Subject: a grinder for thinning 200 mm wafers

We supply small power-device and sensor fabs. They need a floor-standing, enclosed machine with two grinding spindles, one for roughing and one for finishing, that thins finished wafers from the back. Their present choice is a large automatic line or sending the wafers out. We expect to sell 30 machines a year.

The wafers are 200 mm to SEMI M1, 725 µm thick, with tape on the front. They must come out at 100 µm, within 3 µm of the set thickness and with no more than 3 µm variation across a wafer. We need 15 wafers an hour. Lots are small and an operator is always close by.

The bay is 1.7 m wide and 1.85 m deep for everything that sticks out, doors shut, under a 2.5 m ceiling. There are aisles on both sides and behind. The floor takes 3.2 t. Cooling equipment may stand outside the bay.

Sites provide 400 V three-phase with neutral, 32 A; dry air at 0.6 MPa, up to 350 l/min; deionised water at 0.3 MPa; and a drain and a mist exhaust behind the machine. Rooms are kept at 18 to 25 °C.

Nobody may be able to reach a turning wheel, neither while changing a wafer nor after a power cut. Electrics follow EN 60204-1 and guard interlocks ISO 14119. A worn wheel must come off without taking out its spindle.

The build cost should stay near 160,000 euro.

Our workshop cuts, folds, welds, turns, mills, grinds and coats. Around it we have foundries, forges, gear cutters, ceramic and rubber firms, plastics moulders, pressworkers, extruders, printing bureaus and the usual catalogue suppliers.

**Design reasoning**

## What 15 wafers an hour asks of the cut

Each wafer has 240 s. Of the 625 µm to remove I leave 40 µm to the fine wheel, so the coarse wheel takes 585 µm. With 200 s of cutting that is 585 / 200 = 2.9 µm/s, provided both wheels work at once.

I take a cutting force of 300 N upward at the wheel's rim. The rim runs at a mean radius of 123 mm, so it tips the spindle with 300 x 0.123 = 37 N m.

## Three chucks that change places

| Choice | Taken | Weighed against it | Why the other loses |
|---|---|---|---|
| Stations | index table, three chucks 120° apart | one chuck on a straight slide under both wheels | both cuts and the wafer change share 240 s, so the cutting rates about double |
| Loading | by hand | cassette and robot | the operator is there anyway, and a robot strains the cost aim |
| Wafer change | front chuck stopped, the others grind behind a screen | stop everything | each change would interrupt two cuts |
| Wheel bearings | air films | ball bearings | rolling balls pass their own runout to the surface; the site has the air |
| Bed | ribbed iron casting | the same outline solid | 0.25 m³ x 7200 = 1.8 t, over half the floor limit |

The chucks sit on a 210 mm radius. One faces the front doors and two lie under the wheels. The wet chamber is 920 mm wide. A partition to its right leaves a dry cabinet inside the 1.7 m bay.

## Keeping the measuring loop short

Bed, columns and slides are iron. The probes hang from a beam on a pillar that is also bolted to the bed, so the sheet-metal hood carries no measuring force. At each grinding station one probe reads the wafer and one the chuck's rim; their difference is the thickness of wafer and tape together. The operator measures the tape for each lot and enters it, to be taken off the reading; what the tape varies within a lot goes straight into the wafer. The buyer has yet to state that spread; if it uses up the 3 µm, the gauge must read the silicon alone.

Each head runs on two size 30 rails with a 32 x 5 ball screw. A 750 W servo gives 2π x 2.39 x 0.9 / 0.005 = 2700 N. The stroke is 120 mm. The motor drives the screw in line: its top is at 1933 mm, under a roof at 1950 mm, so no belt drive is needed. The screw's lower bearing can float 0.5 mm each way as the screw warms.

## Wheels and chucks

The wheel's mean radius equals the distance between wheel and chuck axes, 123 mm, so the segments cross the wafer's centre. The journals are 140 mm apart and each takes 37 / 0.14 = 264 N. I estimate 110 N/µm for the thrust film and 64 N/µm for each journal. So 300 N lifts the wheel 2.7 µm, and its tilt lifts the cutting rim by up to 2 x 264 / 64 x 123 / 140 = 7 µm more. The feed therefore ends with a spark-out.

The 5.5 kW motors are built into the spindles. Water jackets carry off 2 l/min x 4 K, about 550 W each, to a chiller outside the bay.

A 196 mm porous field holds the wafer, which seals on 2 mm of the dense ring outside it. At 80 kPa the hold is 0.0302 m² x 80,000 = 2.4 kN. Chucks and spindles stand on three differential screws, M16 x 1.5 over M10 x 1.25, which move 0.25 mm a turn. The chucks are then ground in place.

The table turns through 189:21 gears and a 20:1 reducer. A 16 mm pin in a slotted bush fixes its angle.

## Keeping hands from the wheels

Three vanes turn with the table, 6 mm above the chuck tops. At rest they stand under wipers on a stainless screen and a divider. The doors unlock only when the front chuck and the index drive have no torque. Their bolts are spring-applied, so they stay shut without power.

From 6000 rpm a wheel brakes at 5.5 kW down to 3000 rpm and at 17.5 N m below that: 14,800 J / 5500 W + 0.10 x 314 / 17.5 = 4.5 s. An air receiver keeps the shafts floating meanwhile: 270 l/min x 4.5 s = 20 l of free air takes its 10 l from 6 to 4 bar. A 24 V buffer keeps the controls alive for 4000 J / 290 W = 14 s.

The coarse wheel leaves through a pane opening of 458 x 380 mm in the screen, the fine one through a 420 mm hatch on the left. Their screws are reached from above, through the wheel guard. Pane and hatch are switched but not locked, so either can be unscrewed while a wheel turns. Both need guard locks that hold until the wheels stand.

## Materials and processes for 30 machines

Nothing here pays for stamping dies or plastics moulds.

| Pieces | Material | Process | What it asks of the shape |
|---|---|---|---|
| Bed, columns, slides | GJL-300 | cast from foam patterns, relieved, milled | rounded cells, core holes, raised pads to machine |
| Plinth | S235, 3 mm skins on 101.6 mm box | laser, saw, weld, powder coat | six bed pads levelled in one cut |
| Hood, doors | DC01, 1.9 and 1.5 mm | laser, fold, powder coat | straight bends, screwed covers |
| Pan, liner, screen | 304 | laser, fold, weld, passivate | laps that drain inward |
| Index table | 304 | turned from a forged disc, bored on five axes | lead-ins for the O-rings |
| Spindle and chuck shafts | 420 | turn, harden, grind | reliefs at the ground seats |
| Air bushes, thrust plates | CuSn12 | turn, drill, lap | bushes bonded in, so no press fit closes the film |
| Chuck frames, porous plates | alumina | press, fire, grind, lap | screw holes diamond drilled after firing |
| Ring gear, pinion | 42CrMo4 | turn, hob, harden | open ends for the hob |
| Bearing plates, screw supports | C45 | mill | few set-ups |
| Pulleys, motor housings, wheel rings | 6061-T6 | turn, anodise | round bodies |
| Window panes | PC | rout | flat |

Motors, reducer, rails, screws, rolling bearings, unions, slip ring, probes, wheel segments, pumps, valves, safety switches and electrical units are bought.

## Building from the floor up

1. Weld and coat the plinth, set it on its feet, and fit pumps and vacuum valves.
2. Fit the bed with its index drive, the table bearing, ring gear and pin.
3. Lower in the pan and liner, then the table with chuck spindles, belts, motors, slip ring and union; the chucks go on top.
4. Fit divider and gauge. Lower each complete column onto its dowels, in holes reamed earlier through column and bed together.
5. Fit screen, air and water valves, hood, electrics, ceiling and roof.
6. Close with panes, hatch, doors and covers. Then set tilt, balance the wheels and grind the chucks.

## Check against the brief

| Target | Verdict |
|---|---|
| 200 mm wafers, 725 to 100 µm | to be tested; chuck and stroke suit it |
| ±3 µm, and 3 µm across | to be tested, with the tape's variation counted in |
| 15 wafers an hour | to be tested; needs 2.9 µm/s at the coarse wheel |
| 1.7 x 1.85 x 2.5 m | met: 1.50 x 1.65 x 2.23 m, with pendant, pipes and lamp |
| 3.2 t | met by estimate: 2.6 t dry; to be weighed |
| 400 V, 32 A | to be tested; estimate at steady full load 2 x 10 + 8 + 1.1 + 0.8 = 30 A a phase, without starting peaks or harmonics; the inverters' current limits must be set to keep the total under 32 A |
| Air, 350 l/min | to be tested; estimate 280 l/min |
| Water at 0.3 MPa | to be tested |
| Drain and exhaust behind | met: both tubes stand 40 mm out of the rear wall |
| 18 to 25 °C | to be tested |
| No reach to a turning wheel, power cut included | open until pane and hatch have guard locks; then to be tested, with a thrown segment against the screen |
| EN 60204-1, ISO 14119 | to be tested |
| Wheel off with its spindle in place | met for both wheels: 254 mm across, through openings at least 380 mm wide |
| 30 a year | met in method: no stamping dies or plastics moulds |
| 160,000 euro | not costed; hand loading, folded sheet and catalogue drives serve it, but parts and hours must be priced before release |

Some weak spots stay open. The tilt screws are coarse for this tolerance: 10° of one screw tilts a chuck 11 µm over 200 mm, so the final grind in place has to do the rest. If it can't, the screws need a smaller difference in pitch. A spindle lifts out only with roof and mist ceiling off. The room leaves 550 mm above the hood for a 486 mm shaft and its hoist, so the hoist needs an arm that reaches in from the side and grips the spindle below its top, with the union taken off first. Chuck belts are reached from below, through the plinth. The two wheels leave by different sides, so the left aisle must stay free.

design.py (build123d, millimetres) builds the pieces and their assembly, and ends with product, the parts list, where each made piece names the folder of its shop programs. Its other words: bodies: what moves as one, the first standing still; joins: how the copies of a body hold; joints: a tree, each at 0 in the pose drawn; stops: copies that meet at the end of a range; couples: gears, screws, belts and cables; order: each copy with the way it comes from, and how far; show: about six seconds of the product at work; yearly: how many are made in a year; spec: the ratings, loads, sizes and flows of such a product; drives: what moves each axis; tools: tool points with their payload; harnesses: wires and cables with their ends, holds and runs, cut to length; tolerances: datums, sizes and fits that matter, by piece. Part 1 of 9:

FILE: design.py
"""Dual-spindle wafer thinning grinder: two air spindles over an index table with three vacuum chucks for 200 mm wafers."""

import math
from collections import namedtuple

from build123d import *


# ---------------------------------------------------------------- stock and threads
LEAF, SKIN, MOUNT, WALL, BACK = 1.52, 1.9, 2.66, 3.04, 4.76  # sheet: doors and wet parts, hood, tie rails, plinth, backings
PLATE_6, PLATE_10, PLATE_13, PLATE_19, RUBBER, FOAM, PIPE_WALL = 6.35, 9.53, 12.7, 19.05, 2, 2.4, 1.5
CLEAR = {3: 3.4, 4: 4.5, 5: 5.5, 6: 6.6, 8: 9, 10: 11, 12: 13.5, 16: 17.5}
SINK = {5: 10, 6: 11, 8: 14, 10: 17.5, 12: 20, 16: 26}
G18, G18_PITCH, PORT_DEPTH = 9.728, 0.907, 10  # ISO 228 G1/8
PANEL_HOLE = 22.3  # IEC 60947-5-1
FINE, FINER = 1.5, 1.25  # pitch of lock nuts, unions and adjusters, and of the adjusters' studs
SHARP, EDGE, BEVEL, LEAD = (0, 0), (0.5, 0.5), (1, 1), (0.7, 1.5)  # turned corners, across and along the axis: LEAD for seals and press fits
ROOT_RADIUS = 0.8  # inside corners of what is quenched
EDGE_BREAK = 0.2  # cut edges that a hand meets; pieces too large to tumble are dressed at the bench

# ---------------------------------------------------------------- body
WIDTH, DEPTH, HEIGHT, CHAMFER = 1480, 1525, 1950, 75  # only the front corners are chamfered
HALF_W, HALF_D = WIDTH / 2, DEPTH / 2
SIDE_Y, HALF_SIDE = CHAMFER / 2, (DEPTH - CHAMFER) / 2  # the flat of each side
SEAM = 1

# ---------------------------------------------------------------- plinth
LEG_Z, SKIRT_Z, BAND_Z, DECK_Z = 100, 176, 633, 680
POCKET, LEG, FLARE = 165, 208, 303  # from the corner
FOOT_INSET, FOOT_D, FOOT_H, SOLE_D, SOLE_T, STUD_HEXAGON = 100, 115, 48, 90, 5, (46, 57, 81)
FOOT_SEAT, FOOT_SOCKET, FOOT_GROOVE, STUD_TOP = 22, 24.5, (27, 35, 39), 197  # heights from the pad's underside
TUBE, SMALL_TUBE, SMALL_WALL, POST_X, POST_Y = 101.6, 50.8, 3.175, HALF_W - FOOT_INSET, HALF_D - FOOT_INSET  # frame
POST_Z = SKIRT_Z + PLATE_13
RAIL_Z = DECK_Z - PLATE_10 - TUBE
FLOOR_Z, KERB = POST_Z + SMALL_TUBE + PLATE_6, 50
ACCESS_Z, ACCESS_H, END_ACCESS, SIDE_ACCESS = 421, 322, 750, 820
BORDER_U, BORDER_V = 43, 33.5
PULL_W, PULL_H, PULL_V, END_PULL, SIDE_PULL = 116, 58, 89, 198, 218
SLOT_L, SLOT_W, SLOT_ROWS = 113, 6, (9, -30.5, -70)

# ---------------------------------------------------------------- hood
SEAM_X, DOOR_GAP, DOOR_DEPTH, DOOR_SWING = 286, 3, 20, 120
FRONT_X, FRONT_Z, FRONT_W, FRONT_H = -199, 1335, 728, 690
CABINET_Z, CABINET_W, CABINET_H = 1420, 1192, 864
BAY_Z, BAY_H, BAY_PULL_V = 826, 229, 53.5
WINDOW_W, WINDOW_H, WINDOW_R, PANE_LAP, PANE_R, PANE_HOLE = 160, 490, 25, 28, 15, 5
FRONT_HINGES, CABINET_HINGES = (-260, 260), (-344, 0, 344)
HINGE_W, HINGE_H, HINGE_T, HINGE_AXIS, HINGE_SCREW_U, HINGE_SCREW_V = 64, 76, 5, 6.5, 21, (-26, 0, 26)
HANDLE_U, HANDLE_PITCH = 49, 120
VENT_U, VENT_V, VENT_SLOT, VENT_PITCH, VENT_COUNT = 142, -276.5, (30, 6), (40, 15), (4, 11)
LOCK_U, LOCKED = 56, -90
ANGLE, HOOD_POST, HOOD_POST_Y, JAMB, JAMB_T, GASKET = 38.1, 31.75, 697, 25.4, 3.175, 6
END_ANGLE, SIDE_ANGLE, ANGLE_HOLE, ANGLE_HOLES = 1320, 1430, 23, (-500, -120, 120, 500)
STIFFENER_X, BOW_X = -230, 500  # under the roof
DRIP_LIP, DRIP_LIP_U, DRIP_LIP_L = ((-278, -296, -314), 42), 173, 318  # top, bend and edge below the door's middle, and the edge's depth
PARTITION_X = SEAM_X - SKIN / 2
SHELF_Z, HOOD_POST_X = 960, HALF_W - SKIN - BACK - HOOD_POST / 2
STOP_DEPTH = SKIN + JAMB
CAM_DEPTH, CAM_REACH, CAM_RAMP = STOP_DEPTH + PLATE_13 + 0.1, LOCK_U + 10, 3  # the lock's cam, behind the mullion
SWITCH_U, SWITCH_PITCH, SWITCH_T, JAMB_HOLE_V, SILL_HOLES = 50, 50, 26.9, 12, (-300, 0, 300)
TARGET_V, TARGET_PITCH, STUD_HEAD, STUD_HEAD_D, TONGUE = 50, 56, 1.6, 16, (16, 3, 19)
COVER_W, COVER_H, COVER_PULL, REAR_COVER_AT = 700, 800, 200, (140, 1400)
SIDE_COVER_W, SIDE_COVER_H, SIDE_COVER_PULL, SIDE_COVERS_AT = 540, 1000, 150, [(-290, 1280), (290, 1280)]  # to the fine column, and to the liner's hatch and the index gear
CODED_W, CODED_T, CODED_ENDS, CODED_PITCH, TAG_D, TAG_T = 22, 10.5, (-25, 35), 18, 12, 4  # coded safety switches, which read at their first end, and their tags
LAMP_X, LAMP_Y = 537, -662

# ---------------------------------------------------------------- console
CONTROL_X, CONTROL_Z, CONTROL_W, CONTROL_H = 476, 1473, 370, 448
SCREEN_V, SCREEN_W, SCREEN_H, GLASS_W, GLASS_H = 103.5, 334, 210, 308, 190
BUTTON_U = [99 * (k - 1.5) for k in range(4)]
BUTTON_ROWS, LOW_ROW, SOCKET_U, STOP_U = (-47, -106), -177, (-133, -36), 100
PENDANT_X, PENDANT_Z, PENDANT_W, PENDANT_H, PENDANT_T = 380, 1110, 84, 160, 38
HOLDER_T, HOLDER_SCREWS, PENDANT_MAGNET, DIAL_V, LEAD_AT = 7.94, (10, 60), (0, 35), -36, (-24, -112)
PENDANT_MAGNET_SIZE, LEAD_D, LEAD_HOLE = (30, 5), 7, 10
ISOLATOR_AT, GLAND_AT, AIR_INLET_AT, WATER_INLET_AT = (-520, 1500), (-520, 1060), (-600, 820), (-520, 820)  # on the rear face
COOLANT_AT = {"coarse flow": (-470, 915), "coarse return": (-420, 915), "fine flow": (-420, 850), "fine return": (-370, 850)}  # to the chiller, which stands apart

# ---------------------------------------------------------------- bed and index table, from the table's axis
TABLE_X, TABLE_Y = FRONT_X, -262
BED_Z, BED_FOOT_Z, BED_BELLY_Z, BED_TOP, BED_RELIEF = 800, 705, 545, 42, 5
BED_HALF, BED_FRONT, BED_BACK, BED_PAD_W, BED_PAD_L = 480, -400, 890, 69.85, 100
BELLY_HALF, BELLY_FRONT, BELLY_BACK = 380, -322, 860
BED_BOLT_X, BED_BOLT_Y = POST_X + TABLE_X, (-330, 250, 820)
RING_BORE, RING_SPLIT, RING_D, RING_H, RING_INNER_PCD, RING_OUTER_PCD = 574, 644, 714, 56, 608, 680
BED_BORE, RING_REGISTER, RING_SPIGOT, BED_BOLT_Z, REDUCER_WAY, CAST_FILLET = 556, RING_BORE - 0.2, 6, 775, 98, 8
DEEP = {3: 10, 4: 10, 5: 14, 6: 15, 8: 22, 10: 25, 12: 30, 16: 33, 20: 45}  # blind tapped holes
MODULE, GEAR_TEETH, PINION_TEETH, BACKLASH, REDUCER_RATIO = 4, 189, 21, 0.12, 20
GEAR_Z, GEAR_FACE, GEAR_H, GEAR_RIM, GEAR_LIP, TABLE_SPIGOT = BED_Z + RING_H, 30, 60, 740, 3, 656
PINION_ANGLE = 26.5 * 360 / GEAR_TEETH
PINION_R = MODULE * (GEAR_TEETH + PINION_TEETH) / 2
SEAT_Z, SEAT_D, SEAT_T, SEAT_PCD = BED_Z - BED_TOP - BED_RELIEF, 138, 14, 120  # the reducer's seat is flanged under the bed's top
SEAT_H, SEAT_LID, SEAT_ROOM, SEAT_SINK, BRACKET_T, REDUCER_PILOT, REDUCER_L = 97, 10, 82, 6, 16, 60, 125
PINION_BORE, PINION_KEY = 19.98, (6, 12.8)  # DIN 6885 6 x 6: width, and reach from the axis
PIN_ANGLE, PIN_Z, PIN_D, PIN_STROKE, PIN_SOCKET, SOCKET_BUSH, GUIDE_R, GUIDE_L, GUIDE_BUSH = 330, 901, 16, 20, 17, 22, 390, 60, 20
SOCKET_SLOT, BUSH_BORE, READER_R, TAG_ANGLE = PIN_D + 1, PIN_D + 0.04, 377, 4  # both bushes close to 16.00 as they are pressed in
TABLE_D, TABLE_Z, TABLE_T = 760, 1005, 30
VANE_R, VANE_H, VANE_EYE, VANE_HUB, VANE_HUB_H = 372, 101, 13.5, 38.1, 84  # the vanes stand 6 above the chucks, and pass under the lifted probes
WIPER_Z, WIPER_R, WIPER_GAP, DIVIDER_NOSE, DIVIDER_TOP, DIVIDER_FLANGE, DIVIDER_SCREWS_Z = 1114, 12, 0.3, 1218, 1238, 32, (1135, 1197)
SCREEN_ANGLES, SCREEN_REACH, SCREEN_POST_R, SCREEN_POST_W, SCREEN_SCREWS_Z = (210, 330), 522, 510, 24, (1135, 1345, 1555)  # from wall to wall
CANOPY_Y, CANOPY_Z, TABLE_GAP, MOAT_GAP = -285, 1575, 4, 12
SCREEN_PANE_AT, SCREEN_PANE, SCREEN_PANE_R, SCREEN_OPENING, SCREEN_SWITCH_R = (249, 1336), (482, 420), 8, (458, 380), 370
HOOK_AT, HOOK_W, HOOK_REACH, HOOK_LIP = (280, 1780), 30, 18, 14
HATCH_Y, HATCH_Z, HATCH_OPENING, HATCH_SIZE, HATCH_DEPTH, HATCH_SWITCH_U = 10, 1220, 420, 480, 20, 150
HUB_Z = GEAR_Z + GEAR_H
BELLY_GUARD_D, BELLY_GUARD_PCD, BELLY_GUARD_EYE = 650, 622, 116
GEAR_GUARD_R, GEAR_GUARD_Z, PINION_ROOM = 387, BED_Z + 3, 52
GUARD_NOTCHES, GUARD_NOTCH_Z = ((180, 12), (PIN_ANGLE, 5.2)), 914  # middle and half angle: behind the gear's cover, and at the pin
GEAR_COVER_R, GEAR_COVER_W, GEAR_COVER_FOOT, BRUSH_Z = GEAR_GUARD_R + 4, 200, 45, GEAR_Z - GEAR_LIP + GEAR_FACE / 2

# ---------------------------------------------------------------- chucks, heights from their top
CHUCK_Z, CHUCK_R, STATIONS = 1100, 210, (-90, 30, 150)  # load, coarse, fine
WAFER_D, WAFER_T = 200, 0.725  # SEMI M1
POROUS_D, POROUS_T, LAND_D, CHUCK_D, CHUCK_PCD, BASE_PCD = 196, 8, 210, 244, 227, 80
FRAME_RIM, FRAME_UNDER, BASE_UNDER, SKIRT_UNDER, SHAFT_END = -10, -25, -47, -60, -247
FRAME_HOLE = 7  # ISO 273 coarse for M6: the spigot alone centres the frame, and no shank bears on the ceramic
CHUCK_SPIGOT, SEAL_RECESS, SEAL_DEPTH, SHAFT_BORE, UNION_THREAD, UNION_DEPTH = 50, 56.6, 1.9, 10, 16, 20  # the recess takes an O-ring 50 x 2.5
CHUCK_BEARINGS, CHUCK_BEARING_H, CHUCK_BODY, ADJUSTER_PCD = (-94, -190), 16, 120, 170
NECK_D, NECK_TOP, LIP_SEAL_H, SHAFT_FLANGE = 100, -67, 8, 96
CENTRING_D, CENTRING_UNDER, CENTRING_TOP, WAFER_POCKET = 240, -3.5, 5, WAFER_D + 0.4
FLANGE_UNDER, FLANGE_TOP, HOUSING_SEAL_Z, HEX_BAR = -91, -75, -110, 22.225
ADJUSTER_D, ADJUSTER_STUD, ADJUSTER_STEP, ADJUSTER_NECK, ADJUSTER_H, ADJUSTER_BAR = 16, 12, 4, 25, 33, 17.462  # heights from the face that its stud goes into
KEY_Z, KEY_L, KEY_FLOOR, PULLEY_KEY = -211, 32, 17, (14, 26.3)  # DIN 6885 14 x 9
BELT_PITCH, BELT_W, BELT_Z, BELT_SPAN, BELT_ANGLE, MOTOR_TURN = 5, 15, -237, 193.7, 130, -30  # 635-5M-15; the motor's sockets face the table's axis
CHUCK_TEETH, MOTOR_TEETH, PULLEY_FACE, GROOVE_W, GROOVE_DEPTH, CHUCK_NUT_Z, SET_SCREW_Z = 72, 24, 18, 3.2, 2.2, -235, -15
DRIVE_PLATE_Z, DRIVE_PLATE_D, DRIVE_POST_PCD, BELT_TAKE_UP = -262, 550, 500, 6
DRIVE_POST_L = TABLE_Z - TABLE_T - (CHUCK_Z + DRIVE_PLATE_Z + PLATE_10)
SERVO, SERVO_PILOT, SERVO_PCD, SERVO_SHAFT, SERVO_FLANGE = 80, 70, 90, 19, 8
UNION_GAP, UNION_PIN_Z, TORQUE_PIN, STAY_SLOT, STAY_W, STAY_R, CHUCK_STAY_ANGLE = 15, 22, 6, 9, 36, 36, 230
PULLEY_WINDOW, BELT_WINDOW = 132, (80, 85)  # in the drive plate; the second: width, and reach toward the motor
SLIP_RING_Z, SLIP_RING_D, SLIP_RING_L, SLIP_HEAD, SLIP_BORE, SLIP_PIN_Z, SLIP_STAY_R = 630, 100, 154, (80, 15), 30, -125, 62  # its top, and heights from there
TABLE_UNION_Z, TABLE_UNION_FLANGE, TABLE_UNION_PORTS, TABLE_UNION_PIN_Z, PORT_ANGLE = SLIP_RING_Z - SLIP_RING_L, 8, (-42, -60, -78), -92, -64  # likewise
CLAMP_SEAT, COUPLING_SCREWS, HUB_SCREW = 5, [(14, 10), (14, 40)], (13, 16 - REDUCER_L)

# ---------------------------------------------------------------- heads, from the wheel's axis and face
WHEEL_Z, FEED_RANGE = 1200, (-105, 15)  # a new wheel meets the chuck at -100; the rest follows its wear
SEGMENT_R, SEGMENT_W, SEGMENTS, WHEEL_D, WHEEL_SPIGOT, WHEEL_PCD = 123, 4, 24, 254, 196, 214
HEAD_X = CHUCK_R * math.cos(math.radians(STATIONS[1]))
STATION_Y = CHUCK_R * math.sin(math.radians(STATIONS[1]))
HEAD_Y = STATION_Y + SEGMENT_R
MOUNT_Z, NOSE_Z, NOSE_PCD, THRUST_Z, DISC_Z, DISC_TOP, AIR_GAP = 30, 52, 60, 66, 88, 108, 0.02
SPINDLE_D, JOURNAL, BUSH_D, STACK_PCD, HOUSING_Z, HOUSING_TOP = 170, 70, 100, 150, 120, 350
AIR_FEEDS, AIR_VENT, AIR_INLET, AIR_ANGLE, VENT_ANGLE, THRUST_PCD, AIR_GROOVE, AIR_GROOVE_DEPTH = (160, 300), 230, 341, 210, 270, 112, 4.763, 3
AIR_BORE, AIR_BRANCH, RESTRICTOR, RESTRICTOR_L, RESTRICTOR_WELL, BUSH_HALF, BUSH_COLLAR, STACK_D = 6, 5, 0.6, 3, 3, 40, HOUSING_TOP - 14, SPINDLE_D - 0.4
SPINDLE_FLANGE, SPINDLE_PCD, TIE_PCD, THRUST_COUNT, BALANCE_PCD = 236, 210, 165, 16, 170
HOLDER_BORE, FLANGE_GAP = SPINDLE_D + 0.6, 2  # room to tilt the spindle by 0.1 degree
CORNER_VENT_Z, MOTOR_VENT_AT, STATOR_SCREW, STATOR_SCREW_FLOOR = (DISC_TOP + HOUSING_Z) / 2, (0, 56), (90, HOUSING_TOP + 5), 69
ROTOR_Z, ROTOR_L, WINDING_HEAD, JACKET_TOP, CAP_TOP, COLLAR_TOP, SHAFT_TOP, CAP_DEEP = 372, 100, 16, 500, 515, 523, 530, 11
SENSOR_Z, SENSOR_R = SHAFT_TOP + 5, 14.7  # the speed sensor's face sees the corners of the union's hexagon
JACKET_SEALS, JACKET_PORTS, SOCKET_AT, SOCKET_HOLE = (366, 485), ((330, 385), (210, 460)), (0, -56), 20
MOTOR_D, JACKET_D, STATOR_D, ROTOR_BORE, SLEEVE_SPIGOT, SLEEVE_TOP, NOSE_SPIGOT = 180, 150, 130, 50, 136, JACKET_TOP - 6, 40
HOLDER_Z, HOLDER_TOP, SLIDE_Z, SLIDE_TOP, SLIDE_W, SLIDE_FRONT, SLIDE_BACK = 150, 330, 45, 433, 300, 187, 222
BLOCKS_Z, BLOCK_H, BLOCK_PITCH, LUG_Z, LUG_TOP = (100, 375), 45, 40, 215, 257
WAY_X, WAY_Y, WAY_Z, WAY_L, WAY_PITCH = 110, SLIDE_BACK + BLOCK_H, 1393, 520, 80
SCREW_Y, SCREW_LEAD, NUT_PCD, BUFFER = 272, 5, 65, 12
COLUMN_W, COLUMN_BACK, COLUMN_TOP, COLUMN_WALL, COLUMN_FOOT, CHANNEL_W, CHANNEL_Y = 320, 590, 1660, 20, 28, 120, 327
SUPPORT_TOP, SUPPORT_T, SUPPORT_PITCH, SUPPORT_SEAT = WHEEL_Z + FEED_RANGE[0] + LUG_Z - BUFFER, 36, 84, 23
BEARING_PLATE_T, STOOL_H, STOOL_FOOT, STOOL_BORE, STOOL_WINDOW, BUFFER_HOLE = 40, 85, 14, 56, (42, 50, 47), 11
SUPPORT_BORES, THRUST_BORES, THRUST_SEAT, SCREW_JOURNAL = (52.03, 46), (61.99, 54), 30, 25.01  # seat and shoulder: G7 below, K6 above; journals k5
SUPPORT_BEARING_H, SUPPORT_FLOAT = 15, 0.5  # the lower bearing floats so far each way as the screw warms
SUPPORT_BEARING_Z = SUPPORT_TOP - SUPPORT_SEAT + SUPPORT_FLOAT
SHAFT_CLIP, BORE_CLIP = (23.9, 1.3, 1.2), (55, 2.15, 2)  # DIN 471 25 and DIN 472 52: the groove's diameter and width, the ring's thickness
STOOL_Z = COLUMN_TOP + BEARING_PLATE_T
LIMITS_Z, LOW_BUFFER, TOP_BUFFER = (1308, 1474), (33, 301), (0, 207)  # the switches see the lug's milled end across 2 mm, just as it reaches a buffer
GREASE_Y, GREASE_TIES_Z, LUBRICATOR_Z, LUBRICATOR_HALF, OUTLET_PITCH = SLIDE_BACK + 9, (192, 282), 238, (29, 40), 24

# ---------------------------------------------------------------- wet chamber and gauge, from the table's axis
PAN_Z, PAN_H, PAN_HALF, PAN_FRONT, PAN_BACK, UPSTAND_D, UPSTAND_H = 925, 45, 460, -457, 402, 724, 47  # the upstand is higher than the rim
LINER_Z, LINER_TOP, SLOT_Z, LINTEL_Z, NECK_SLOT, SHIELD_W, SHIELD_LAP = 945, 1880, 1235, 1555, 240, 260, 15
LINER_Y, LINER_FRONT = PAN_BACK - 2 * LEAF, PAN_FRONT + 4
DRAIN_X, DRAIN_Y, DRAIN_Z, DRAIN_D, DRAIN_BEND, DRAIN_END, DRAIN_LAP, OUTLET_D, OUTLET_PCD = -405, 330, 850, 38.1, 60, 450, 40, 41.275, 72
DRAIN_FALL, FLOOD_SWITCH_AT = 1.2, (425, 60)  # degrees
DUCT_X, DUCT_Z, DUCT_D, DUCT_PCD, SPIGOT = -395, 1250, 76.2, 106, 40
BAFFLE_W, BAFFLE_H, BAFFLE_DEPTH, BAFFLE_Z, SWITCH_NOTCH = 110, 140, 45, DUCT_Z - 15, (200, 50)
BONDED_SEAL_T = 1  # under the pan's screws
STRAINER_AT, STRAINER_H, STRAINER_SLOT, STRAINER_SLOTS = (-345, 285), 20, (3, 13), range(14, 103, 8)  # its corner
GAUGE_W, GAUGE_H, GAUGE_DEPTH, GAUGE_Y, GAUGE_Z = 240, 102, 68, 25, 1273
BEAM_W, BEAM_H, BEAM_Z, BEAM_Y, PILLAR_Y, PILLAR_L = 38.1, 63.5, 1240, 93, 448, 76.2
GALLERY_Z, NOZZLE_Y, NOZZLE_D, BEAM_INLET_Y, BEAM_SCREWS_Y, GAUGE_SCREWS_Z = 1290, 118, 9.525, 140, (442, 470), (1250, 1270)
NOZZLE_PATH, NOZZLE_BEND, NOZZLE_WALL = [(6, 0, 0), (48, 0, 0), (48, 0, -145), (80, 0, -168)], 20, 1.2
PROBE_SPARE = 0.5  # of a probe's stroke, once its tip is on the chuck; it is set lower as the chucks are reground
PROBE_D, PROBE_LIFT, PROBE_SPOTS, PROBE_CLAMP_Z = 12, 10, {"wafer": (81, 20), "rim": (102.5, 30)}, 1250  # radius on the chuck, angle toward the front

# ---------------------------------------------------------------- cabinet, valve bay and pump room
BACKPLATE_W, BACKPLATE_H, BACKPLATE_LIFT, BACKPLATE_HOLES, BACKPLATE_BARS = 1100, 800, 25.4, (-530, 0, 530), (-380, 380)
BACKPLATE_SLINGS = [(-527, 340), (527, 340)]
INVERTERS_U, SERVO_DRIVES_U, SUPPLY_BUFFER_U, DRIVE_ROW = (290, 440), [-220 + 75 * k for k in range(6)], -384, 230
BOARD_AT, BOARD_W, BOARD_H, BOARD_LIFT, BOARD_SOCKET = (-390, -300), 200, 100, 10, (-45, 36)
PLUG_PITCH, PLUG_GAP, PLUG_ROW = 3.81, 4.6, BOARD_H / 2 - 8
ISLAND_VALVES = 6  # index pin, four probes, wafer release
VALVE_NETS = [["+24V", f"{medium}{k}_COIL", "GND", f"{medium}{k}_SWITCH"] for medium in ("VACUUM", "WATER") for k in (1, 2, 3)]
FIELD_NETS = [*VALVE_NETS[:3], ["+24V", "PIN_OUT", "GND", "PIN_IN"], ["+24V", *[f"ISLAND{k}_COIL" for k in range(1, ISLAND_VALVES + 1)]], ["+24V", None, "GND", "AIR_SWITCH"], *VALVE_NETS[3:]]
BOARD_PLUGS = {  # the middle of each row of pins, and their nets
    **{f"J{k + 1}": (11 - BOARD_W / 2 + PLUG_GAP * k + PLUG_PITCH * (sum(map(len, FIELD_NETS[:k])) + (len(nets) - 1) / 2), -PLUG_ROW, nets) for k, nets in enumerate(FIELD_NETS)},
    "J10": (82, PLUG_ROW, ["+24V_IN", "GND"]), "J12": (28, PLUG_ROW, ["+24V", "RED_LAMP", "AMBER_LAMP", "GREEN_LAMP"]),
}
DUCT_ROWS, DUCT_W, DUCT_H, DUCT_SLOTS, POWER_LEVEL, CONTROL_LEVEL = (50, -190), 40, 60, range(-480, 481, 32), 21, 47
DUCT_FIXING = (10, CLEAR[5])  # slots along its floor, in which it also grows as the cabinet warms
RAIL_ROWS, RAIL_L, RAIL_HOLES, TERMINALS, TERMINAL_PITCH = (-70, -300), 1000, (-480, 0, 480), 46, 5.2
SHORT_RAIL_U, SHORT_RAIL_L, SHORT_RAIL_HOLES = 120, 760, (-360, 0, 360)
POLE, BREAKER_W = 18, 54  # DIN 43880
BUSBARS = {"Branch busbar": ["Branch breaker-1", "Branch breaker-2", "Branch breaker-3"], "Auxiliary busbar": ["Pump breaker-1", "Auxiliary breaker-1"]}
AIR_SET_AT, ISLAND_AT, WATER_MANIFOLD_AT, VACUUM_MANIFOLD_AT = (640, 520), (480, 11), (540, 230, 180), (250, -272, 0)
REGULATOR_AT, VALVE_STAND_H, VALVE_STAND_W, VALVE_STAND_L = (660, 190), 80, 50, 260
MANIFOLD_L, MANIFOLD_W, MANIFOLD_H, MANIFOLD_BORE, MANIFOLD_AXIS, MANIFOLD_PORTS = 200, 38.1, 37.5, 8.5, 22, (-55, 0, 55)
WATER_PORTS, WATER_MANIFOLD_END, FLUSH_TEE_L = (*MANIFOLD_PORTS, 110), 130, 44  # the fourth valve flushes the chucks
PUMP_AT, PUMP_MOUNT, SEPARATOR_AT, DRAIN_PUMP_AT, WASTE_AT = (440, 100), (20, 25), (480, -385), (540, -150), (-510, 500)
LEAK_SENSOR_AT, SENSOR_TIES = (440, -215), [(450, -170), (445, -25)]
SEPARATOR_D, SEPARATOR_H, SEPARATOR_WALL, DIP_D = 152.4, 200, 3, 15.875
SEPARATOR_INLET, SEPARATOR_LEVEL, WELD_SOCKET, WELD_SOCKET_R = (180, 86), 45, (20, 16), 70  # the inlet lies below all else in the vacuum line
LID_D, LID_PCD, LID_GAP, SWIRL_D, SWIRL_BEND, SWIRL_PATH = 198, 180, 0.8 * RUBBER, 12.7, 25, [(0, 0, 0), (0, 0, -45), (0, 50, -45)]
RECEIVER_AT, RECEIVER_D, RECEIVER_L, RECEIVER_AXIS = (465, 458), 200, 360, 125

# ---------------------------------------------------------------- ways of hoses and cables
TRAY_W, TRAY_H, TRAY_L, TRAY_PITCH, LANE, TIE_RAIL_L, TIE_RAIL_W, TIE_RAIL_H = 116, 20, 800, 50, 30, 400, 20, 25
TRAY_TIES = range(-300, 301, 3 * TRAY_PITCH)
BRIDGE_Y, BRIDGE_Z, BRIDGE_L = 450, 1850, PARTITION_X + HALF_W - SKIN  # the tray across the columns
DROP_Z, RISER_AT, TOP_TRAY_AT = 1380, (-580, 1400), (-75, 1884)  # the trays on the partition
LINER_RAIL_Z, BAY_RAIL_AT, SHELF_RAIL_AT, DECK_RAIL_AT, BEAM_RAIL_Y = 1595, (0, 780), (520, -80), (540, 200), -250
CLEAT_AXIS, CLEAT_BORE, CABLE_CLEAT_BORE, CLEAT_W, CLEAT_L, CLEAT_PITCH, CLEAT_SEAT, CLEAT_PLATE = 18, 25, 19, 50, 30, 33, 24.5, 6  # DIN 3015 clamps, group 3
HANGER_W, HANGER_LEG, HANGER_REACH, HANGER_EYE = 63.5, 92, 122, 48
FLOOR_CLEAT_AT, LOOP_Y, LOOP_Z = (115, -416, 64), -230, WHEEL_Z + CAP_TOP + BACK + CLEAT_AXIS
ELBOW_AXIS, ELBOW_REACH, GROMMET_HOLE, GROMMET_LIP = 13, 24, 32, 3
TIE_MOUNT_H, EARTH_FLANGE, EARTH_LUG, FRONT_LEAD_Z, CABINET_LEAD_Z = 6, 2, 1, 1730, 1887
SCREEN_TIE_AT, SCREEN_LEAD_AT, SCREEN_LEAD_BORE = (-600, 1545), (-680, 1620), 5  # along the liner's right wall, then through it and the partition
GROMMETS = {  # wall: what passes, with the bore and its place in the wall
    "Deck": {"table": (20, 345, -530), "index": (12, 345, -585), "pumps": (18, 430, 138), "receiver": (12, 565, 418), "vacuum": (12, 380, -300), "release": (12, 550, -235)},
    "Shelf": {"table": (18, 335, -535), "index": (12, 335, -585), "valves": (19, 345, -352), "pumps": (18, 380, 130), "probes": (10, 350, 317)},
    "Partition": {"lock": (12, -400, 880), "pan": (10, -150, 835), "gauge": (17, 385, 860), "coarse": (19, 450, 860), "fine": (19, 515, 860), "feeds": (19, BRIDGE_Y, 1914),
                  "doors": (12, -735, FRONT_LEAD_Z), "screen": (10, *SCREEN_LEAD_AT), "coarse motor": (17, 355, 1870), "fine motor": (17, 545, 1884)},
    "Liner": {"gauge": (17, 0, 1335), "coarse": (25, 420, 1695), "fine": (25, -420, 1695)},
}
WALL_T = {"Deck": PLATE_10, "Shelf": SKIN, "Partition": SKIN, "Liner": LEAF}


def circle(pcd, count, start=0.0):
    """Points evenly spaced on a pitch circle."""
    return [polar(pcd / 2, start + 360 * k / count) for k in range(count)]


def polar(radius, angle):
    return (radius * math.cos(math.radians(angle)), radius * math.sin(math.radians(angle)))


def grid(us, vs):
    return [(u, v) for u in us for v in vs]


def corners(u, v):
    return grid((-u, u), (-v, v))


def about(centres, points):
    return [(cu + u, cv + v) for cu, cv in centres for u, v in points]


def leaf_size(width, height):
    """One of the two doors in an opening."""
    return (width - 3 * DOOR_GAP) / 2, height - 2 * DOOR_GAP


def leaf_offset(width):
    """From the middle of an opening to the middle of each door."""
    return (width - DOOR_GAP) / 4


def access_screws(width):
    u, v = (width + BORDER_U) / 2, (ACCESS_H + BORDER_V) / 2
    return grid((-u, -u / 3, u / 3, u), (-v, v)) + [(-u, 0), (u, 0)]


def access_magnets(width):
    return corners(width / 2 - 60, ACCESS_H / 2 - 10)


def rim_screws(width, height, inset):
    """At the corners of a cover, and in the middle of each edge."""
    u, v = width / 2 - inset, height / 2 - inset
    return [p for p in grid((-u, 0, u), (-v, 0, v)) if p != (0, 0)]


def flange_screws(pcd):
    return circle(pcd, 3, 90)


def pulley_d(teeth):
    """Outside diameter of a 5M pulley."""
    return teeth * BELT_PITCH / math.pi - 1.14


def drain_z(y):
    """The height of the drain's middle, so far behind the table's axis."""
    return DRAIN_Z - (y - DRAIN_Y) * math.tan(math.radians(DRAIN_FALL))


# ---------------------------------------------------------------- hole patterns
BED_BOLTS = grid((-BED_BOLT_X, BED_BOLT_X), BED_BOLT_Y)
BED_EYES = grid((-BED_BOLT_X, BED_BOLT_X), (-285, 770))
PAN_POSTS = [(-395, -370), (395, -370), (-430, 150), (430, 150)]
RING_SCREWS, GEAR_SCREWS, TABLE_SCREWS = circle(RING_INNER_PCD, 12), circle(RING_OUTER_PCD, 12), circle(RING_OUTER_PCD, 12, 15)
SEAT_SCREWS, REDUCER_SCREWS = circle(SEAT_PCD, 4), circle(70, 4, 45)
GEAR_COVER_SCREWS, BED_EARTHS, CODED_SCREWS = grid((-GEAR_COVER_R - 28,), (-75, 75)), [(0, 860), (-450, 540)], grid((0, CODED_PITCH), (0,))
GUIDE_SCREWS, CYLINDER_SCREWS, CYLINDER_PORTS = corners(17, 34), corners(14, 14), (6, 40)
SERVO_SCREWS, SOCKET_SCREWS, SLIP_RING_SCREWS, TABLE_UNION_SCREWS = circle(SERVO_PCD, 4, 45), circle(36, 2), circle(64, 2), circle(68, 3, 90)
SPINDLE_STAY_SCREWS, CHUCK_STAY_SCREWS, RING_STAY_SCREWS = (grid((x,), (-9, 9)) for x in (54, 82, 88))
CHUCK_SCREWS, BASE_SCREWS, ADJUSTERS, DRIVE_POSTS = circle(CHUCK_PCD, 6), circle(BASE_PCD, 6), circle(ADJUSTER_PCD, 3, 60), circle(DRIVE_POST_PCD, 6)
HOLD_DOWNS, RECEIVER_SCREWS, LID_SCREWS = circle(ADJUSTER_PCD, 3, 90), corners(112, 100), circle(LID_PCD, 4)
COLUMN_BOLTS = grid((-110, 0, 110), (WAY_Y - 27, COLUMN_BACK + 27))
COLUMN_DOWELS = [(-55, WAY_Y - 27), (55, COLUMN_BACK + 27)]
WAY_SCREWS = [(0, WAY_PITCH * k) for k in range(-3, 4)]
BLOCK_SCREWS = corners(BLOCK_PITCH / 2, BLOCK_PITCH / 2)
SLIDE_SCREWS = about(grid((-WAY_X, WAY_X), BLOCKS_Z), BLOCK_SCREWS)
NUT_SCREWS = [polar(NUT_PCD / 2, a) for a in (-45, 0, 45, 135, 180, 225)]
LUBRICATOR_HOLES = about([(GREASE_Y, LUBRICATOR_Z)], corners(*LUBRICATOR_HALF)[:2])  # in both sides of the slide, which serves either column
BEARING_PLATE_SCREWS, STOOL_SCREWS, LIMIT_SCREWS = grid((-80, 80), (285, 325)), corners(47.5, 30), circle(22, 2)
SPINDLE_ADJUSTERS, BALANCE_HOLES = circle(SPINDLE_PCD, 3), circle(BALANCE_PCD, 12, 15)
SPINDLE_SCREWS, TIE_SCREWS, STACK_SCREWS = circle(SPINDLE_PCD, 3, 60), circle(TIE_PCD, 6), circle(STACK_PCD, 6)
NOSE_SCREWS, WHEEL_SCREWS, GALLERY = circle(NOSE_PCD, 6), circle(WHEEL_PCD, 6), [polar(STACK_PCD / 2, AIR_ANGLE)]
GUARD_SCREW_Z, GUARD_SCREW_ANGLES = 70, (30, 150, 270)
GAUGE_FOOT_SCREWS, BEAM_TIES = grid((-58, 58), (405, 428)), grid((250, 310), (BEAM_H - 7,))
GAUGE_COVER_SCREW = (GAUGE_Y + 40, 1275)
PROBES = {(side, kind): (side * (HEAD_X - polar(*spot)[0]), STATION_Y - polar(*spot)[1]) for side in (1, -1) for kind, spot in PROBE_SPOTS.items()}
LINTEL_SCREWS, DIVIDER_SCREWS, SHIELD_SCREWS = grid((-325, 325), (LINTEL_Z + 25,)), grid((12 - DIVIDER_FLANGE,), DIVIDER_SCREWS_Z), grid((-105, 105), (154,))
PANE_STUDS, TARGET_STUDS = grid((-95, 95), range(-220, 221, 110)) + corners(40, 260), circle(TARGET_PITCH, 2)
SCREEN_PANE_SCREWS, HATCH_STUDS = grid((-200, 0, 200), (-200, 200)), rim_screws(HATCH_SIZE, HATCH_SIZE, 16)
MULLION_SCREWS = circle(CABINET_H - 2 * JAMB_HOLE_V, 2, 90)
FANS, FAN_HOLES = grid((-VENT_U, VENT_U), (VENT_V,)), corners(52.5, 52.5)
FAN_STUDS = FAN_HOLES[::3]  # two, across the corners
CONTROL_STUDS, SCREEN_SCREWS = grid((-135, 0, 135), (-211.5, 211.5)), corners(162.5, 85)
COVER_SCREWS, SIDE_COVER_SCREWS = rim_screws(COVER_W, COVER_H, 12), rim_screws(SIDE_COVER_W, SIDE_COVER_H, 12)
BAY_MAGNETS = grid((-300, 300), (BAY_H / 2 - 12,)) + grid((-CABINET_W / 2 + 12, CABINET_W / 2 - 12), (-70,))
ANGLE_SCREWS = grid(ANGLE_HOLES, (SKIN + ANGLE_HOLE - HALF_D, HALF_D - SKIN - ANGLE_HOLE)) + grid((SKIN + ANGLE_HOLE - HALF_W, HALF_W - SKIN - ANGLE_HOLE), [SIDE_Y + u for u in ANGLE_HOLES])
BACKPLATE_SCREWS = grid(BACKPLATE_HOLES, BACKPLATE_BARS)
INVERTER_SCREWS, SERVO_DRIVE_SCREWS, BOARD_SCREWS = corners(55, 125), circle(184, 2, 90), grid((5 - BOARD_W / 2, 0, BOARD_W / 2 - 5), (20 - BOARD_H / 2, BOARD_H / 2 - 20))
AIR_SET_SCREWS, ISLAND_SCREWS, MANIFOLD_SCREWS = grid((-55,), (-60, 60)), circle(202, 2, 90), grid((12,), (-85, 85))
PUMP_SCREWS, SEPARATOR_SCREWS, REGULATOR_SCREWS, SUPPLY_BUFFER_SCREWS = corners(85, 80), corners(75, 75), grid((-32,), (-12, 12)), corners(50, 71)
BACKPLATE_UNITS = [("Inverter", INVERTERS_U, INVERTER_SCREWS), ("Servo drive", SERVO_DRIVES_U, SERVO_DRIVE_SCREWS), ("Supply buffer", (SUPPLY_BUFFER_U,), SUPPLY_BUFFER_SCREWS)]
SEPARATOR_PORTS, DRAIN_PUMP_SCREWS, CLEAT_SCREWS, HANGER_SCREWS = [polar(45, 60), polar(45, 180)], circle(78, 2), circle(CLEAT_PITCH, 2), circle(2 * (HANGER_REACH - 10), 2)

# ---------------------------------------------------------------- features
CUT = Mode.SUBTRACT
ORIGIN = ((0, 0),)
ALONG_Y = Plane((0, 0, 0), x_dir=(1, 0, 0), z_dir=(0, 1, 0))  # a wall's plan: along it, and inward


def radial(angle, z=0.0):
    """The plane whose normal points outward at this angle and height."""
    return Plane((0, 0, z), x_dir=(*polar(1, angle + 90), 0), z_dir=(*polar(1, angle), 0))


def level(x, y, angle=0.0):
    """A level plane, shifted and turned."""
    return Plane((x, y, 0), x_dir=(*polar(1, angle), 0), z_dir=(0, 0, 1))


def block(x0, x1, y0, y1, z0, z1, mode=Mode.ADD):
    with Locations(((x0 + x1) / 2, (y0 + y1) / 2, (z0 + z1) / 2)):
        Box(abs(x1 - x0), abs(y1 - y0), abs(z1 - z0), mode=mode)


def pad(w, h, z0, z1, at=ORIGIN, r=0.0, plane=Plane.XY, mode=Mode.ADD):
    with BuildSketch(plane.offset(z0)) as outline:
        with Locations(*at):
            RectangleRounded(w, h, r) if r else Rectangle(w, h)
    extrude(outline.sketch, z1 - z0, dir=plane.z_dir, mode=mode)


def window(w, h, z0, z1, at=ORIGIN, r=0.0, plane=Plane.XY):
    pad(w, h, z0, z1, at, r, plane, CUT)


def boss(d, z0, z1, at=ORIGIN, plane=Plane.XY, mode=Mode.ADD):
    with BuildSketch(plane.offset(z0)) as outline:
        with Locations(*at):
            Circle(d / 2)
    extrude(outline.sketch, z1 - z0, dir=plane.z_dir, mode=mode)


def holes(d, z0, z1, at=ORIGIN, plane=Plane.XY):
    boss(d, z0, z1, at, plane, CUT)


def blind_holes(d, mouth, floor, at, plane=Plane.XY):
    """With the drill's point beyond the floor."""
    holes(d, mouth, floor, at, plane)
    with Locations(*[plane.location * Pos(u, v, floor) * Rot(180 * (floor < mouth), 0, 0) for u, v in at]):
        Cone(d / 2, 0, 0.3 * d, align=(Align.CENTER, Align.CENTER, Align.MIN), mode=CUT)


def counterbores(size, mouth, seat, end, at, plane=Plane.XY):
    """Holes for cap screws whose heads bear at seat."""
    holes(SINK[size], mouth, seat, at, plane)
    holes(CLEAR[size], seat, end, at, plane)


def countersinks(size, top, end, at):
    """Holes for ISO 10642 screws."""
    holes(CLEAR[size], top, end, at)
    with Locations(*[(u, v, top) for u, v in at]):
        Cone(size / 2, 1.12 * size, 0.62 * size, align=(Align.CENTER, Align.CENTER, Align.MAX), mode=CUT)


def slots(length, width, z0, z1, at=ORIGIN, angle=0.0, plane=Plane.XY, mode=CUT):
    with BuildSketch(plane.offset(z0)) as outline:
        with Locations(*at):
            SlotOverall(length, width, rotation=angle)
    extrude(outline.sketch, z1 - z0, dir=plane.z_dir, mode=mode)


def hexagon(across, z0, z1, mode=Mode.ADD):
    with BuildSketch(Plane.XY.offset(z0)) as outline:
        RegularPolygon(across / 2, 6, major_radius=False)
    extrude(outline.sketch, z1 - z0, dir=(0, 0, 1), mode=mode)


def prism(points, z0, z1, plane=Plane.XY, mode=Mode.ADD):
    with BuildSketch(plane.offset(z0)) as outline:
        Polygon(*points, align=None)
    extrude(outline.sketch, z1 - z0, dir=plane.z_dir, mode=mode)


def turned(*profile, mode=Mode.ADD):
    """Revolves a closed profile of (diameter, z) about z."""
    with BuildSketch(Plane.XZ) as section:
        Polygon(*[(d / 2, z) for d, z in profile], align=None)
    revolve(section.sketch, Axis.Z, mode=mode)


def stepped(start, *steps, mode=Mode.ADD):
    """A shaft or bore from z = start, by steps of (diameter, z at its end)."""
    ends = [start] + [z for _, z in steps]
    turned((0, start), *[(d, z) for k, (d, _) in enumerate(steps) for z in ends[k:k + 2]], (0, ends[-1]), mode=mode)


def contour(start, *steps, bore=False):
    """A turned outside or bore as (diameter, z), rising from z = start by steps of (diameter, z at its end, corner); a step's outer corners are broken."""
    points, out = [], -1 if bore else 1
    for k, (d, end, *corner) in enumerate(steps):
        for neighbour, z, way in ((k - 1, start, 1), (k + 1, end, -1)):
            across, along = corner[0] if corner else EDGE
            drop = out * (d - steps[neighbour][0]) / 2 if 0 <= neighbour < len(steps) else d
            across = drop if across and drop < across + 0.5 else across
            points += [(d - 2 * out * across, z), (d, z + way * along)][::way] if across > 0 else [(d, z)]
        start = end
    return [p for k, p in enumerate(points) if k == 0 or math.dist(p, points[k - 1]) > 1e-6]


def lathed(outside, bore=(), mode=Mode.ADD):
    """Revolves what lies between an outside contour and a bore, or the axis."""
    turned(*outside, *(bore[::-1] or [(0, outside[-1][1]), (0, outside[0][1])]), mode=mode)


def round_roots(piece, roots):
    """Fillets the inside corners of a turned piece, each given as (diameter, z)."""
    at_root = lambda edge: any(math.dist((2 * edge.radius, *edge.arc_center), (d, 0, 0, z)) < 0.01 for d, z in roots)
    fillet(piece.edges().filter_by(GeomType.CIRCLE).filter_by(at_root), ROOT_RADIUS)


def keyway(width, reach, z0, z1):
    block(0, reach, -width / 2, width / 2, z0, z1, CUT)


def ring(outside, bore, z0, z1, mode=Mode.ADD):
    turned((bore, z0), (outside, z0), (outside, z1), (bore, z1), mode=mode)


def folded(line, t, z0, z1, plane=Plane.XY, r=None):
    """Sheet bent along a line, with its metal on the left of it; the inside radius is one thickness unless given."""
    r = r or t
    near = [Vector(p) for p in line]
    ways = [(b - a).normalized() for a, b in zip(near, near[1:])]
    lefts = [Vector(-w.Y, w.X) for w in ways]
    far = [p + (a + b) * (t / (1 + a.dot(b))) for p, a, b in zip(near, lefts[:1] + lefts, lefts + lefts[-1:])]
    with BuildSketch(plane.offset(z0)) as section:
        Polygon(*near, *far[::-1], align=None)
        for k in range(1, len(near) - 1):
            turns_left = ways[k - 1].cross(ways[k]).Z > 0
            for corner, radius in ((near[k], r + t * turns_left), (far[k], r + t * (not turns_left))):
                fillet(section.vertices().sort_by_distance(corner)[0], radius)
    extrude(section.sketch, z1 - z0, dir=plane.z_dir)


def tray(w, h, depth, t, sides=(0, 90, 180, 270), r=None):
    """A panel with its face on z = 0 and flanges folded down on the given sides."""
    bend = t + (r or t)
    pad(w - 2 * bend, h - 2 * bend, -t, 0)
    for angle in sides:
        reach, length = (w / 2, h) if angle % 180 == 0 else (h / 2, w)
        across = Plane((0, 0, 0), x_dir=(*polar(1, angle), 0), z_dir=(*polar(1, angle + 90), 0))
        folded([(reach - 4 * t, 0), (reach, 0), (reach, depth)], t, bend - length / 2, length / 2 - bend, across, r)


def cut_edges(sheet, t):
    """Where a sheet's two sides meet its outline, windows and slots; round holes are left out."""
    meeting = {}
    for face in sheet.faces():
        for edge in face.edges():
            if not edge.is_closed and abs(edge.length - t) > 0.01:
                meeting.setdefault(edge, []).append(face.normal_at(edge @ 0.5))
    return ShapeList(edge for edge, normals in meeting.items() if normals[0].dot(normals[-1]) < 0.5)


def break_edges(edges, size):
    """A size of 0 leaves them as the laser cuts them."""
    if size:
        chamfer(edges, size)


def grommet_holes(wall, z0, z1, plane=Plane.XY):
    holes(GROMMET_HOLE, z0, z1, [at[1:] for at in GROMMETS[wall].values()], plane)

def gear_outline(teeth, z):
    """Involute teeth of 20 degrees with the root fillet of an ISO 53 rack, the first centred on +x."""
    pressure, heel = math.radians(20), 0.38 * MODULE
    pitch = MODULE * teeth / 2
    base, root, tip = pitch * math.cos(pressure), pitch - 1.25 * MODULE, pitch + MODULE
    low = max(base, root + 0.7 * heel)

    def half(r):
        roll = math.acos(base / r)
        return math.degrees((math.pi * MODULE / 2 - BACKLASH) / (2 * pitch) + math.tan(pressure) - pressure - math.tan(roll) + roll)

    foot = min(half(low) + math.degrees(max(0.95 * heel, 0.85 * (low - root)) / root), 176 / teeth)
    tooth = [Edge.make_three_point_arc(polar(tip, -half(tip)), polar(tip, 0), polar(tip, half(tip))),
             Edge.make_three_point_arc(polar(root, foot), polar(root, 180 / teeth), polar(root, 360 / teeth - foot))]
    for side in (-1, 1):
        flank = [(low, pitch, tip)] if low > base else [(low, (low + pitch) / 2, pitch), (pitch, (pitch + tip) / 2, tip)]
        tooth += [Edge.make_three_point_arc(*[polar(r, side * half(r)) for r in arc]) for arc in flank]
        tooth.append(Edge.make_tangent_arc(polar(root, side * foot), polar(1, side * (foot - 90)), polar(low, side * half(low))))
    return Pos(0, 0, z) * Face(Wire([e.rotate(Axis.Z, 360 * k / teeth) for k in range(teeth) for e in tooth]))


def body_plan(inset):
    """The body's plan, so far inside its faces, with the chamfers clear of the bends."""
    x, y, c = HALF_W - inset, HALF_D - inset, CHAMFER - 0.25 * inset
    return [(c - x, -y), (x - c, -y), (x, c - y), (x, y), (-x, y), (-x, c - y)]


def box_tube(size, wall, length):
    with BuildPart() as tube:
        pad(size, size, -length / 2, length / 2, r=2 * wall)
        window(size - 2 * wall, size - 2 * wall, -length / 2, length / 2, r=wall)
    return tube.part


def plain_ring(outside, bore, z0, z1):
    with BuildPart() as part:
        ring(outside, bore, z0, z1)
    return part.part


# ================================================================ plinth
# Wall pieces lie with x along the wall, y up and z outward; corner pieces have the body's unchamfered corner at their origin.
FOOT_SOLE = [(FOOT_D - 4, 0), (FOOT_D, 2)]
FOOT_CROWN = [(38, FOOT_H), (38, 40), (44, 40), (FOOT_D - 8, 31), (FOOT_D, 26)]


def make_foot_pad():
    with BuildPart() as foot:
        turned((0, 0), *FOOT_SOLE, *FOOT_CROWN[::-1], (0, FOOT_H))
        holes(FOOT_SOCKET, FOOT_SEAT, FOOT_H)  # the stud turns in it, and its snap ring keeps the pad on
        holes(*FOOT_GROOVE)
    return foot.part


def make_foot_sole():
    with BuildPart() as sole:  # keeps the floor's vibration from the wheels
        boss(SOLE_D, 0, SOLE_T)
    return sole.part


def make_foot_plate():
    edge, back = POCKET - SEAM / 2, POCKET + PLATE_6
    with BuildPart() as plate:
        prism([(CHAMFER, 0), (edge, 0), (edge, WALL), (back, WALL), (back, back), (WALL, back), (WALL, edge), (0, edge), (0, CHAMFER)], 0, PLATE_19)
        holes(30, 0, PLATE_19, [(FOOT_INSET, FOOT_INSET)])
    return plate.part


def make_pocket_wall():
    back = POCKET + PLATE_6
    with BuildPart() as wall:
        folded([(back, WALL), (back, back), (WALL, back)], PLATE_6, 0, SKIRT_Z - LEG_Z - PLATE_19, r=8)
    return wall.part


def leg_cap(edge, *corner):
    with BuildPart() as cap:
        prism([*corner, (FLARE, WALL), (FLARE, LEG), (LEG, FLARE), (WALL, FLARE)], 0, PLATE_13)
        holes(32, 0, PLATE_13, [(FOOT_INSET, FOOT_INSET)])
        break_edges(cut_edges(cap, PLATE_13), edge)
    return cap.part


def make_front_leg_cap(edge=EDGE_BREAK):
    corner = CHAMFER + 0.75 * WALL
    return leg_cap(edge, (WALL, corner), (corner, WALL))


def make_rear_leg_cap(edge=EDGE_BREAK):
    return leg_cap(edge, (WALL, WALL))


def make_leg_gusset():
    back = POCKET + PLATE_6
    with BuildPart() as gusset:
        prism([(back, LEG_Z), (LEG, LEG_Z), (FLARE, SKIRT_Z), (back, SKIRT_Z)], -PLATE_10 / 2, PLATE_10 / 2)
    return gusset.part


def make_plinth_post():
    return box_tube(TUBE, BACK, RAIL_Z - POST_Z)


def make_side_rail():
    return box_tube(TUBE, BACK, 2 * POST_Y + TUBE)


def make_end_rail():
    return box_tube(TUBE, BACK, 2 * POST_X - TUBE)


def make_bed_beam():
    return box_tube(TUBE, BACK, 2 * POST_Y - TUBE)


def make_floor_rail():
    return box_tube(SMALL_TUBE, SMALL_WALL, 2 * POST_Y - TUBE)


def make_floor_joist():
    return box_tube(SMALL_TUBE, SMALL_WALL, 2 * POST_X - TUBE)


SLIP_RING_PLANE = level(TABLE_X, TABLE_Y, FLOOR_CLEAT_AT[2])  # x points at the stay, -y at the floor's clamp


def make_plinth_floor():
    with BuildPart() as floor:  # a drip tray of 65 litres, welded tight to the posts; its screws go in with sealant
        tray(2 * POST_X - 30, 2 * POST_Y - 30, KERB, PLATE_6, r=10)
        mirror(about=Plane.XY.offset(-PLATE_6 / 2), mode=Mode.REPLACE)
        window(TUBE + 0.2, TUBE + 0.2, -PLATE_6, KERB, corners(POST_X, POST_Y), r=2 * BACK)
        holes(6, -PLATE_6, 0, about([PUMP_AT], PUMP_SCREWS) + about([SEPARATOR_AT], SEPARATOR_SCREWS)
              + about([DRAIN_PUMP_AT], DRAIN_PUMP_SCREWS) + about([RECEIVER_AT], RECEIVER_SCREWS))
        holes(6, -PLATE_6, 0, CLEAT_SCREWS, level(*FLOOR_CLEAT_AT))
        holes(6, -PLATE_6, 0, RING_STAY_SCREWS, SLIP_RING_PLANE)
    return floor.part


def make_deck():
    with BuildPart() as deck:
        prism(body_plan(WALL), -PLATE_10, 0)
        window(2 * BELLY_HALF + 16, BELLY_BACK - BELLY_FRONT + 16, -PLATE_10, 0, [(TABLE_X, TABLE_Y + (BELLY_BACK + BELLY_FRONT) / 2)], r=10)
        grommet_holes("Deck", -PLATE_10, 0)
        holes(8, -PLATE_10, 0, ANGLE_SCREWS)
        holes(6, -PLATE_10, 0, about([AIR_SET_AT], AIR_SET_SCREWS) + about([ISLAND_AT], ISLAND_SCREWS) + about([REGULATOR_AT], REGULATOR_SCREWS))
        holes(6, -PLATE_10, 0, MANIFOLD_SCREWS, level(*WATER_MANIFOLD_AT))
    return deck.part


def make_valve_stand():
    half = [(VALVE_STAND_L / 2, -VALVE_STAND_H), (VALVE_STAND_L / 2, 0)]
    with BuildPart() as stand:  # holds the vacuum valves below the table's union and above the separator's inlet
        folded(half + [(-y, z) for y, z in half[::-1]], PLATE_6, -VALVE_STAND_W / 2, VALVE_STAND_W / 2, Plane.YZ, 8)
        holes(6, -PLATE_6, 0, MANIFOLD_SCREWS)
    return stand.part


def make_bed_pad():
    with BuildPart() as seat:
        pad(BED_PAD_W, BED_PAD_L, 0, BED_FOOT_Z - DECK_Z)
        holes(16, 0, BED_FOOT_Z - DECK_Z)
    return seat.part


MITRE = WALL * math.tan(math.radians(22.5)) + 0.02  # plinth skins meet at their inner edges, and the weld fills the vee
MITRE_RUN = MITRE * math.cos(math.radians(45))


def front_skin(z0, z1):
    tip = (HALF_W - MITRE_RUN, CHAMFER - MITRE_RUN)
    folded([(-tip[0], tip[1]), (CHAMFER - HALF_W, 0), (HALF_W - CHAMFER, 0), tip], WALL, z0, z1, ALONG_Y)


def side_skin(z0, z1):
    """The right side's; turned over, it is the left side's."""
    block(MITRE - HALF_SIDE, HALF_SIDE, z0, z1, -WALL, 0)


def rear_skin(z0, z1):
    block(WALL - HALF_W, HALF_W - WALL, z0, z1, -WALL, 0)


def plinth_wall(skin, half, width, edge, middle=0.0):
    """A skin with the arch between the legs, the foot pockets and the access opening."""
    with BuildPart() as wall:
        skin(LEG_Z, BAND_Z)
        prism(about([(middle, 0)], [(LEG - half, LEG_Z), (half - LEG, LEG_Z), (half - FLARE, SKIRT_Z), (FLARE - half, SKIRT_Z)]), -WALL, 0, mode=CUT)
        window(2 * POCKET, 2 * (SKIRT_Z - LEG_Z), -2 * CHAMFER, 0, grid((middle - half, middle + half), (LEG_Z,)))
        window(width + 2 * (BORDER_U + SEAM), ACCESS_H + 2 * (BORDER_V + SEAM), -WALL, 0, [(0, ACCESS_Z)], r=2)
        break_edges(cut_edges(wall, WALL).filter_by_position(Axis.Y, 0, BAND_Z - SEAM), edge)  # its top butts on the band
    return wall.part


def plinth_band(skin, edge):
    with BuildPart() as band:
        skin(BAND_Z, DECK_Z)
        break_edges(cut_edges(band, WALL).filter_by_position(Axis.Y, BAND_Z + SEAM, DECK_Z + SEAM), edge)  # its foot butts on the wall
    return band.part


def make_plinth_front_wall(edge=EDGE_BREAK):
    return plinth_wall(front_skin, HALF_W, END_ACCESS, edge)


def make_plinth_side_wall(edge=EDGE_BREAK):
    return plinth_wall(side_skin, HALF_D, SIDE_ACCESS, edge, -SIDE_Y)
